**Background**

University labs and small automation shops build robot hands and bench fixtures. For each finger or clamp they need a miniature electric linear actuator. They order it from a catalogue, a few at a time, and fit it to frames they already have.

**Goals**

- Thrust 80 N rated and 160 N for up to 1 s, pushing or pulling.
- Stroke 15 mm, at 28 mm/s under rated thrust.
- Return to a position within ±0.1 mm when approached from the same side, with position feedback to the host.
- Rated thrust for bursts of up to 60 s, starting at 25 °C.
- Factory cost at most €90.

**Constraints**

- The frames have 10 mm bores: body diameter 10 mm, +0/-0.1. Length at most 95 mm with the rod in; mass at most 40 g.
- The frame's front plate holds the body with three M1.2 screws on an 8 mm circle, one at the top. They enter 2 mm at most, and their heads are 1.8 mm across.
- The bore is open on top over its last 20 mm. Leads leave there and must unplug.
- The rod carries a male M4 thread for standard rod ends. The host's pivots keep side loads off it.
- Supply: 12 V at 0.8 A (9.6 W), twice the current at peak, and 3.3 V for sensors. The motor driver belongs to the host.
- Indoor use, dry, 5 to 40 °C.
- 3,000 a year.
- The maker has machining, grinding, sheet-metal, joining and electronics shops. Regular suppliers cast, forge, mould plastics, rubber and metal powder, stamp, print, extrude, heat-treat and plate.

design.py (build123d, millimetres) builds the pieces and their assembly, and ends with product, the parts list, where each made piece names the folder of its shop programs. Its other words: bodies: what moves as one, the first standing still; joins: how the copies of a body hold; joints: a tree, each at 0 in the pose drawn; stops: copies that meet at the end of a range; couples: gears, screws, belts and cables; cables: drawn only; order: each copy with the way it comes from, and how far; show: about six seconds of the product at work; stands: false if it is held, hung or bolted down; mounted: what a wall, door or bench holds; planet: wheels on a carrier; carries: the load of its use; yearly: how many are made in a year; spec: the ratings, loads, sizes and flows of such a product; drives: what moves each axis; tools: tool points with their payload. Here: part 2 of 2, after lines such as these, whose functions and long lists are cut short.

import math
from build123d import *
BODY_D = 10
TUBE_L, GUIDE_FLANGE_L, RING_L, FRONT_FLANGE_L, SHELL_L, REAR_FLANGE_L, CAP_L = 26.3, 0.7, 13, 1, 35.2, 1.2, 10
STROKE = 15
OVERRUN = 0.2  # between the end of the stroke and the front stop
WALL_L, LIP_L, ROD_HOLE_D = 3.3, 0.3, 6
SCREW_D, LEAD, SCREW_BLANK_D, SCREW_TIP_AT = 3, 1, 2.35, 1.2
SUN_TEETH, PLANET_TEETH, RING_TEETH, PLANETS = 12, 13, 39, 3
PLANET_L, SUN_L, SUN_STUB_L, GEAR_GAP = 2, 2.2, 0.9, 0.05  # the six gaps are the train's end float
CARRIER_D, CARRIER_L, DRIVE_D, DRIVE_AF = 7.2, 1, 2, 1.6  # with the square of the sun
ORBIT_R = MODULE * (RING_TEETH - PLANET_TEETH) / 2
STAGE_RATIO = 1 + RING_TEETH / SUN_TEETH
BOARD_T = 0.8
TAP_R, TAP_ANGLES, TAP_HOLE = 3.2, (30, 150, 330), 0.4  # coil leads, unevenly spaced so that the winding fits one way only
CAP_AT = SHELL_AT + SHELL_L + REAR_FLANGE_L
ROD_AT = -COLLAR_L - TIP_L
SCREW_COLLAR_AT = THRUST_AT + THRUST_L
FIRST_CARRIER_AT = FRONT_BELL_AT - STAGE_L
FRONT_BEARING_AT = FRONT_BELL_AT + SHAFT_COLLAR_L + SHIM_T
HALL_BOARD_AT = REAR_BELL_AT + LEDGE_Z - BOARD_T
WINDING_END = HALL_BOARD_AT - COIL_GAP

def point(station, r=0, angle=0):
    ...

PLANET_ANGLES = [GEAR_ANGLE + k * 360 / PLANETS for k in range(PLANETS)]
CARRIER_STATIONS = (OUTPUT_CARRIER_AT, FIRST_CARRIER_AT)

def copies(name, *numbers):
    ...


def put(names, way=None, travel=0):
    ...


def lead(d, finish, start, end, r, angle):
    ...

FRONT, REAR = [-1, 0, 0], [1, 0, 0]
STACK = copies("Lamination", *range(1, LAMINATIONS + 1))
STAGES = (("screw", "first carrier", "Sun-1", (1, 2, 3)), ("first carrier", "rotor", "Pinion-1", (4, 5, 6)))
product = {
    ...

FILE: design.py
    "joins": [
        # Pulsed laser seams, 0.3 deep and without filler, over the spigots and between copper chill jaws
        ["Screw tube-1", "Guide body-1", "weld"], ["Ring gear-1", "Guide body-1", "weld"], ["Front bell-1", "Ring gear-1", "weld"],
        ["Front bell-1", "Motor shell-1", "weld"], ["Rear bell-1", "Motor shell-1", "weld"],
        # The bush's flange is caught between the tube's wall and the barrel
        ["Guide bush-1", "Screw tube-1", "glue"],
        # Both are screwed in with high-strength thread locker: the nut to its shoulder, the lock ring until the bearings have no play
        ["Nut-1", "Rod-1", "glue"], ["Lock ring-1", "Guide body-1", "glue"],
        *[[name, "Output carrier-1", "press"] for name in copies("Planet pin", 1, 2, 3)],
        *[[name, "Carrier-1", "press"] for name in copies("Planet pin", 4, 5, 6)],
        # A flat and two squares carry the torque; retaining compound takes up their play and keeps each on its shoulder
        ["Pinion-1", "Motor shaft-1", "glue"], ["Sun-1", "Carrier-1", "glue"], ["Output carrier-1", "Lead screw-1", "glue"],
        # The laminations' bonding varnish bakes them into one stack; the shell and the liner are bonded to the whole of it
        *[[lower, upper, "glue"] for lower, upper in zip(STACK, STACK[1:])],
        [STACK[0], "Motor shell-1", "glue"], [STACK[-1], "Motor shell-1", "glue"], ["Liner-1", STACK[0], "glue"], ["Liner-1", STACK[-1], "glue"],
        ["Stator winding-1", "Liner-1", "glue"], ["Stator winding-1", "Winding collar-1", "glue"], ["Winding collar-1", "Hall board-1", "glue"],
        ["Winding collar-1", "Rear bell-1", "glue"], ["Hall board-1", "Rear bell-1", "glue"],
        # The rear bearing locates the rotor; the collar is bonded last, with the wave washer squeezed to its fitted height
        *[[name, "Motor shaft-1", "glue"] for name in ("Rotor magnet-1", "Shaft collar-1", "Magnet holder-1")],
        ["Encoder magnet-1", "Magnet holder-1", "glue"],
        ["Board spacer-1", "Rear bell-1", "glue"], ["Encoder board-1", "Board spacer-1", "glue"], ["Rear cap-1", "Rear bell-1", "glue"],
        ["Motor socket-1", "Hall board-1", "solder"], ["Signal socket-1", "Encoder board-1", "solder"],
        ["Link strip-1", "Hall board-1", "solder"], ["Link strip-1", "Encoder board-1", "solder"],
    ],
    "joints": [
        {"name": "stroke", "type": "slide", "on": "housing", "moves": "rod", "at": point(WALL_L), "axis": FRONT, "range": [0, STROKE]},
        {"name": "screw", "type": "hinge", "on": "housing", "moves": "screw", "at": point(SCREW_COLLAR_AT), "axis": REAR},
        {"name": "first carrier", "type": "hinge", "on": "housing", "moves": "first carrier", "at": point(FIRST_CARRIER_AT), "axis": REAR},
        {"name": "rotor", "type": "hinge", "on": "housing", "moves": "rotor", "at": point(FRONT_BEARING_AT), "axis": REAR},
        *[{"name": f"planet {n}", "type": "hinge", "on": carrier, "moves": f"planet {n}", "at": point(s + CARRIER_L + PLANET_L / 2, ORBIT_R, a), "axis": REAR}
          for (carrier, _, _, numbers), s in zip(STAGES, CARRIER_STATIONS) for n, a in zip(numbers, PLANET_ANGLES)],
    ],
    # The driver homes on the rear stop at low current and 5 mm/s at most, slows to that before it comes back there, and halts short of the front one
    "stops": [{"joint": "stroke", "at": 0, "between": ["Nut-1", "Guide body-1"]}, {"joint": "stroke", "at": STROKE + OVERRUN, "between": ["Nut-1", "Guide bush-1"]}],
    "couples": [
        {"follows": "screw", "drive": "stroke", "ratio": 360 / LEAD, "between": ["Lead screw-1", "Nut-1"]},
        *[{"follows": sun, "drive": carrier, "ratio": STAGE_RATIO, "between": [copy, f"Planet-{numbers[0]}"], "planet": True} for carrier, sun, copy, numbers in STAGES],
        *[{"follows": f"planet {n}", "drive": carrier, "ratio": -RING_TEETH / PLANET_TEETH, "between": [f"Planet-{n}", "Ring gear-1"], "planet": True}
          for carrier, _, _, numbers in STAGES for n in numbers],
    ],
    # 2.06 mN m at 0.8 A x 18.06 x 0.8 (gears) x 0.50 (screw, friction 0.12) x 2 pi / 1 mm = 93 N, less 2 N in lugs and bearings;
    # 80 N with the magnet at 56 C and friction 0.14 together. 30,000 rpm / 18.06 x 1 mm = 28 mm/s
    # Gears, bearings, screw, lugs and bush are filled for life with PTFE grease (friction 0.12 at most in the nut), which is not listed as a piece
    "drives": [{"joint": "stroke", "by": ["Stator winding-1", "Rotor magnet-1"], "rated": 80, "peak": 160, "speed": 28, "brake": False}],
    # The payload acts along the rod; a side force at the tip comes fourfold onto the bush when the rod is out
    "tools": [{"on": "Rod-1", "at": point(ROD_AT), "payload_kg": 8}],
    # Rails, both from the host's three-phase driver. Its stop button cuts the 12 V and shorts the phases, which lets 8 kg sink at under 2 mm/s:
    #   12 V, 0.8 A rated, 1.6 A peak: motor socket (U U key V V W W, 2 A a phase) - Hall board - three coil leads - winding
    #   3.3 V, 25 mA: signal socket (H1 3V3 NTC Z H2 B H3 A GND) - angle chip on the encoder board - link strip - three Hall latches and the thermistor
    "cables": [lead(0.25, "copper", WINDING_END, HALL_BOARD_AT + BOARD_T / 2, TAP_R, angle) for angle in TAP_ANGLES],
    "order": [
        {"group": "spindle", "steps": [
            put("Lead screw-1"),
            put(["Screw bearing inner ring-1", "Screw bearing outer ring-1"], FRONT, 28),
            put(["Screw bearing inner ring-2", "Screw bearing outer ring-2"], REAR, 8)]},
        {"group": "tube", "steps": [put("Screw tube-1"), put("Guide bush-1", REAR, 28), put("Rod-1", FRONT, 22), put("Nut-1", REAR, 14)]},
        {"group": "output stage", "steps": [put("Output carrier-1"), put(copies("Planet pin", 1, 2, 3), REAR, 5)]},
        {"group": "input stage", "steps": [put("Carrier-1"), put(copies("Planet pin", 4, 5, 6), REAR, 5), put("Sun-1", FRONT, 5)]},
        {"group": "rotor", "steps": [put("Motor shaft-1"), put("Rotor magnet-1", REAR, 40)]},
        # The laminations drop from the die onto a 7 mm mandrel, and are baked on it; from there on the stack is one part.
        {"group": "stack", "steps": [put(STACK[0]), *[put(name, FRONT, 2) for name in STACK[1:]]]},
        # Board, collar and winding are pegged, bonded and soldered in the open, which times the Hall latches; the bell's notch then keys the board.
        {"group": "stator", "steps": [
            put("Hall board-1"), put("Motor socket-1", REAR, 5), put("Link strip-1", REAR, 5),
            put("Winding collar-1", FRONT, 4), put("Stator winding-1", FRONT, 4), put("Liner-1", FRONT, 32), put("Rear bell-1", REAR, 12)]},
        {"group": "motor", "steps": [
            put("Motor shell-1"), put("@stack", FRONT, 36), put("@stator", REAR, 36),
            put("@rotor", FRONT, 46), put("Front bell-1", FRONT, 12),
            put(["Motor bearing inner ring-2", "Motor bearing outer ring-2"], REAR, 8),
            put("Shim-1", REAR, 6), put("Magnet holder-1", REAR, 6), put("Encoder magnet-1", REAR, 6),
            put("Wave washer-1", FRONT, 8), put(["Motor bearing inner ring-1", "Motor bearing outer ring-1"], FRONT, 8),
            put("Shaft collar-1", FRONT, 8), put("Pinion-1", FRONT, 6)]},
        {"group": "encoder unit", "steps": [put("Encoder board-1"), put("Signal socket-1", REAR, 5)]},
        put("Guide body-1"), put("Ring gear-1", REAR, 8), put("@tube", FRONT, 26),
        put("@spindle", REAR, 42), put("Lock ring-1", REAR, 15),
        # Each stage is greased as it goes in, and each sun is turned until its chamfered teeth find their gaps.
        put("@output stage", REAR, 12), put(copies("Planet", 1, 2, 3), REAR, 12), put("Thrust washer-1", REAR, 10),
        put("@input stage", REAR, 12), put(copies("Planet", 4, 5, 6), REAR, 8), put("Thrust washer-2", REAR, 6),
        # The last seam clocks the sockets to the top mounting hole within 1 degree: the welding fixture pins the three holes, and its blade enters the rear bell's notch.
        put("@motor", REAR, 10),
        # The link strip's free end is folded over the encoder board and soldered flat onto its pads.
        put("Board spacer-1", REAR, 8), put("@encoder unit", REAR, 6), put("Rear cap-1", REAR, 12),
    ],
    "show": [{"move": {"stroke": STROKE}, "seconds": 1.5}, {"move": {"stroke": 0}, "seconds": 1.5},
             {"move": {"stroke": 6}, "seconds": 0.8}, {"move": {"stroke": STROKE}, "seconds": 1}, {"move": {"stroke": 0}, "seconds": 1.2}],
    "stands": False,
    "mounted": ["Screw tube-1"],  # by three M1.2 screws of the host, 2 deep at most
    "carries": [{"on": ["Rod-1"], "newtons": 80, "way": REAR}],
    "spec": {
        "size": [CAP_AT + CAP_L - ROD_AT, BODY_D, BODY_D], "grams": 39, "volts": 12, "watts": 9.6,
        "mates": [["Rod-1", "M4"], ["Screw tube-1", "M1.2x0.25"], ["Screw tube-1", "PCD 8"]],
        "loads": [{"on": "Rod-1", "newtons": 160, "way": way, "at": point(ROD_AT)} for way in (REAR, FRONT)],
    },
}
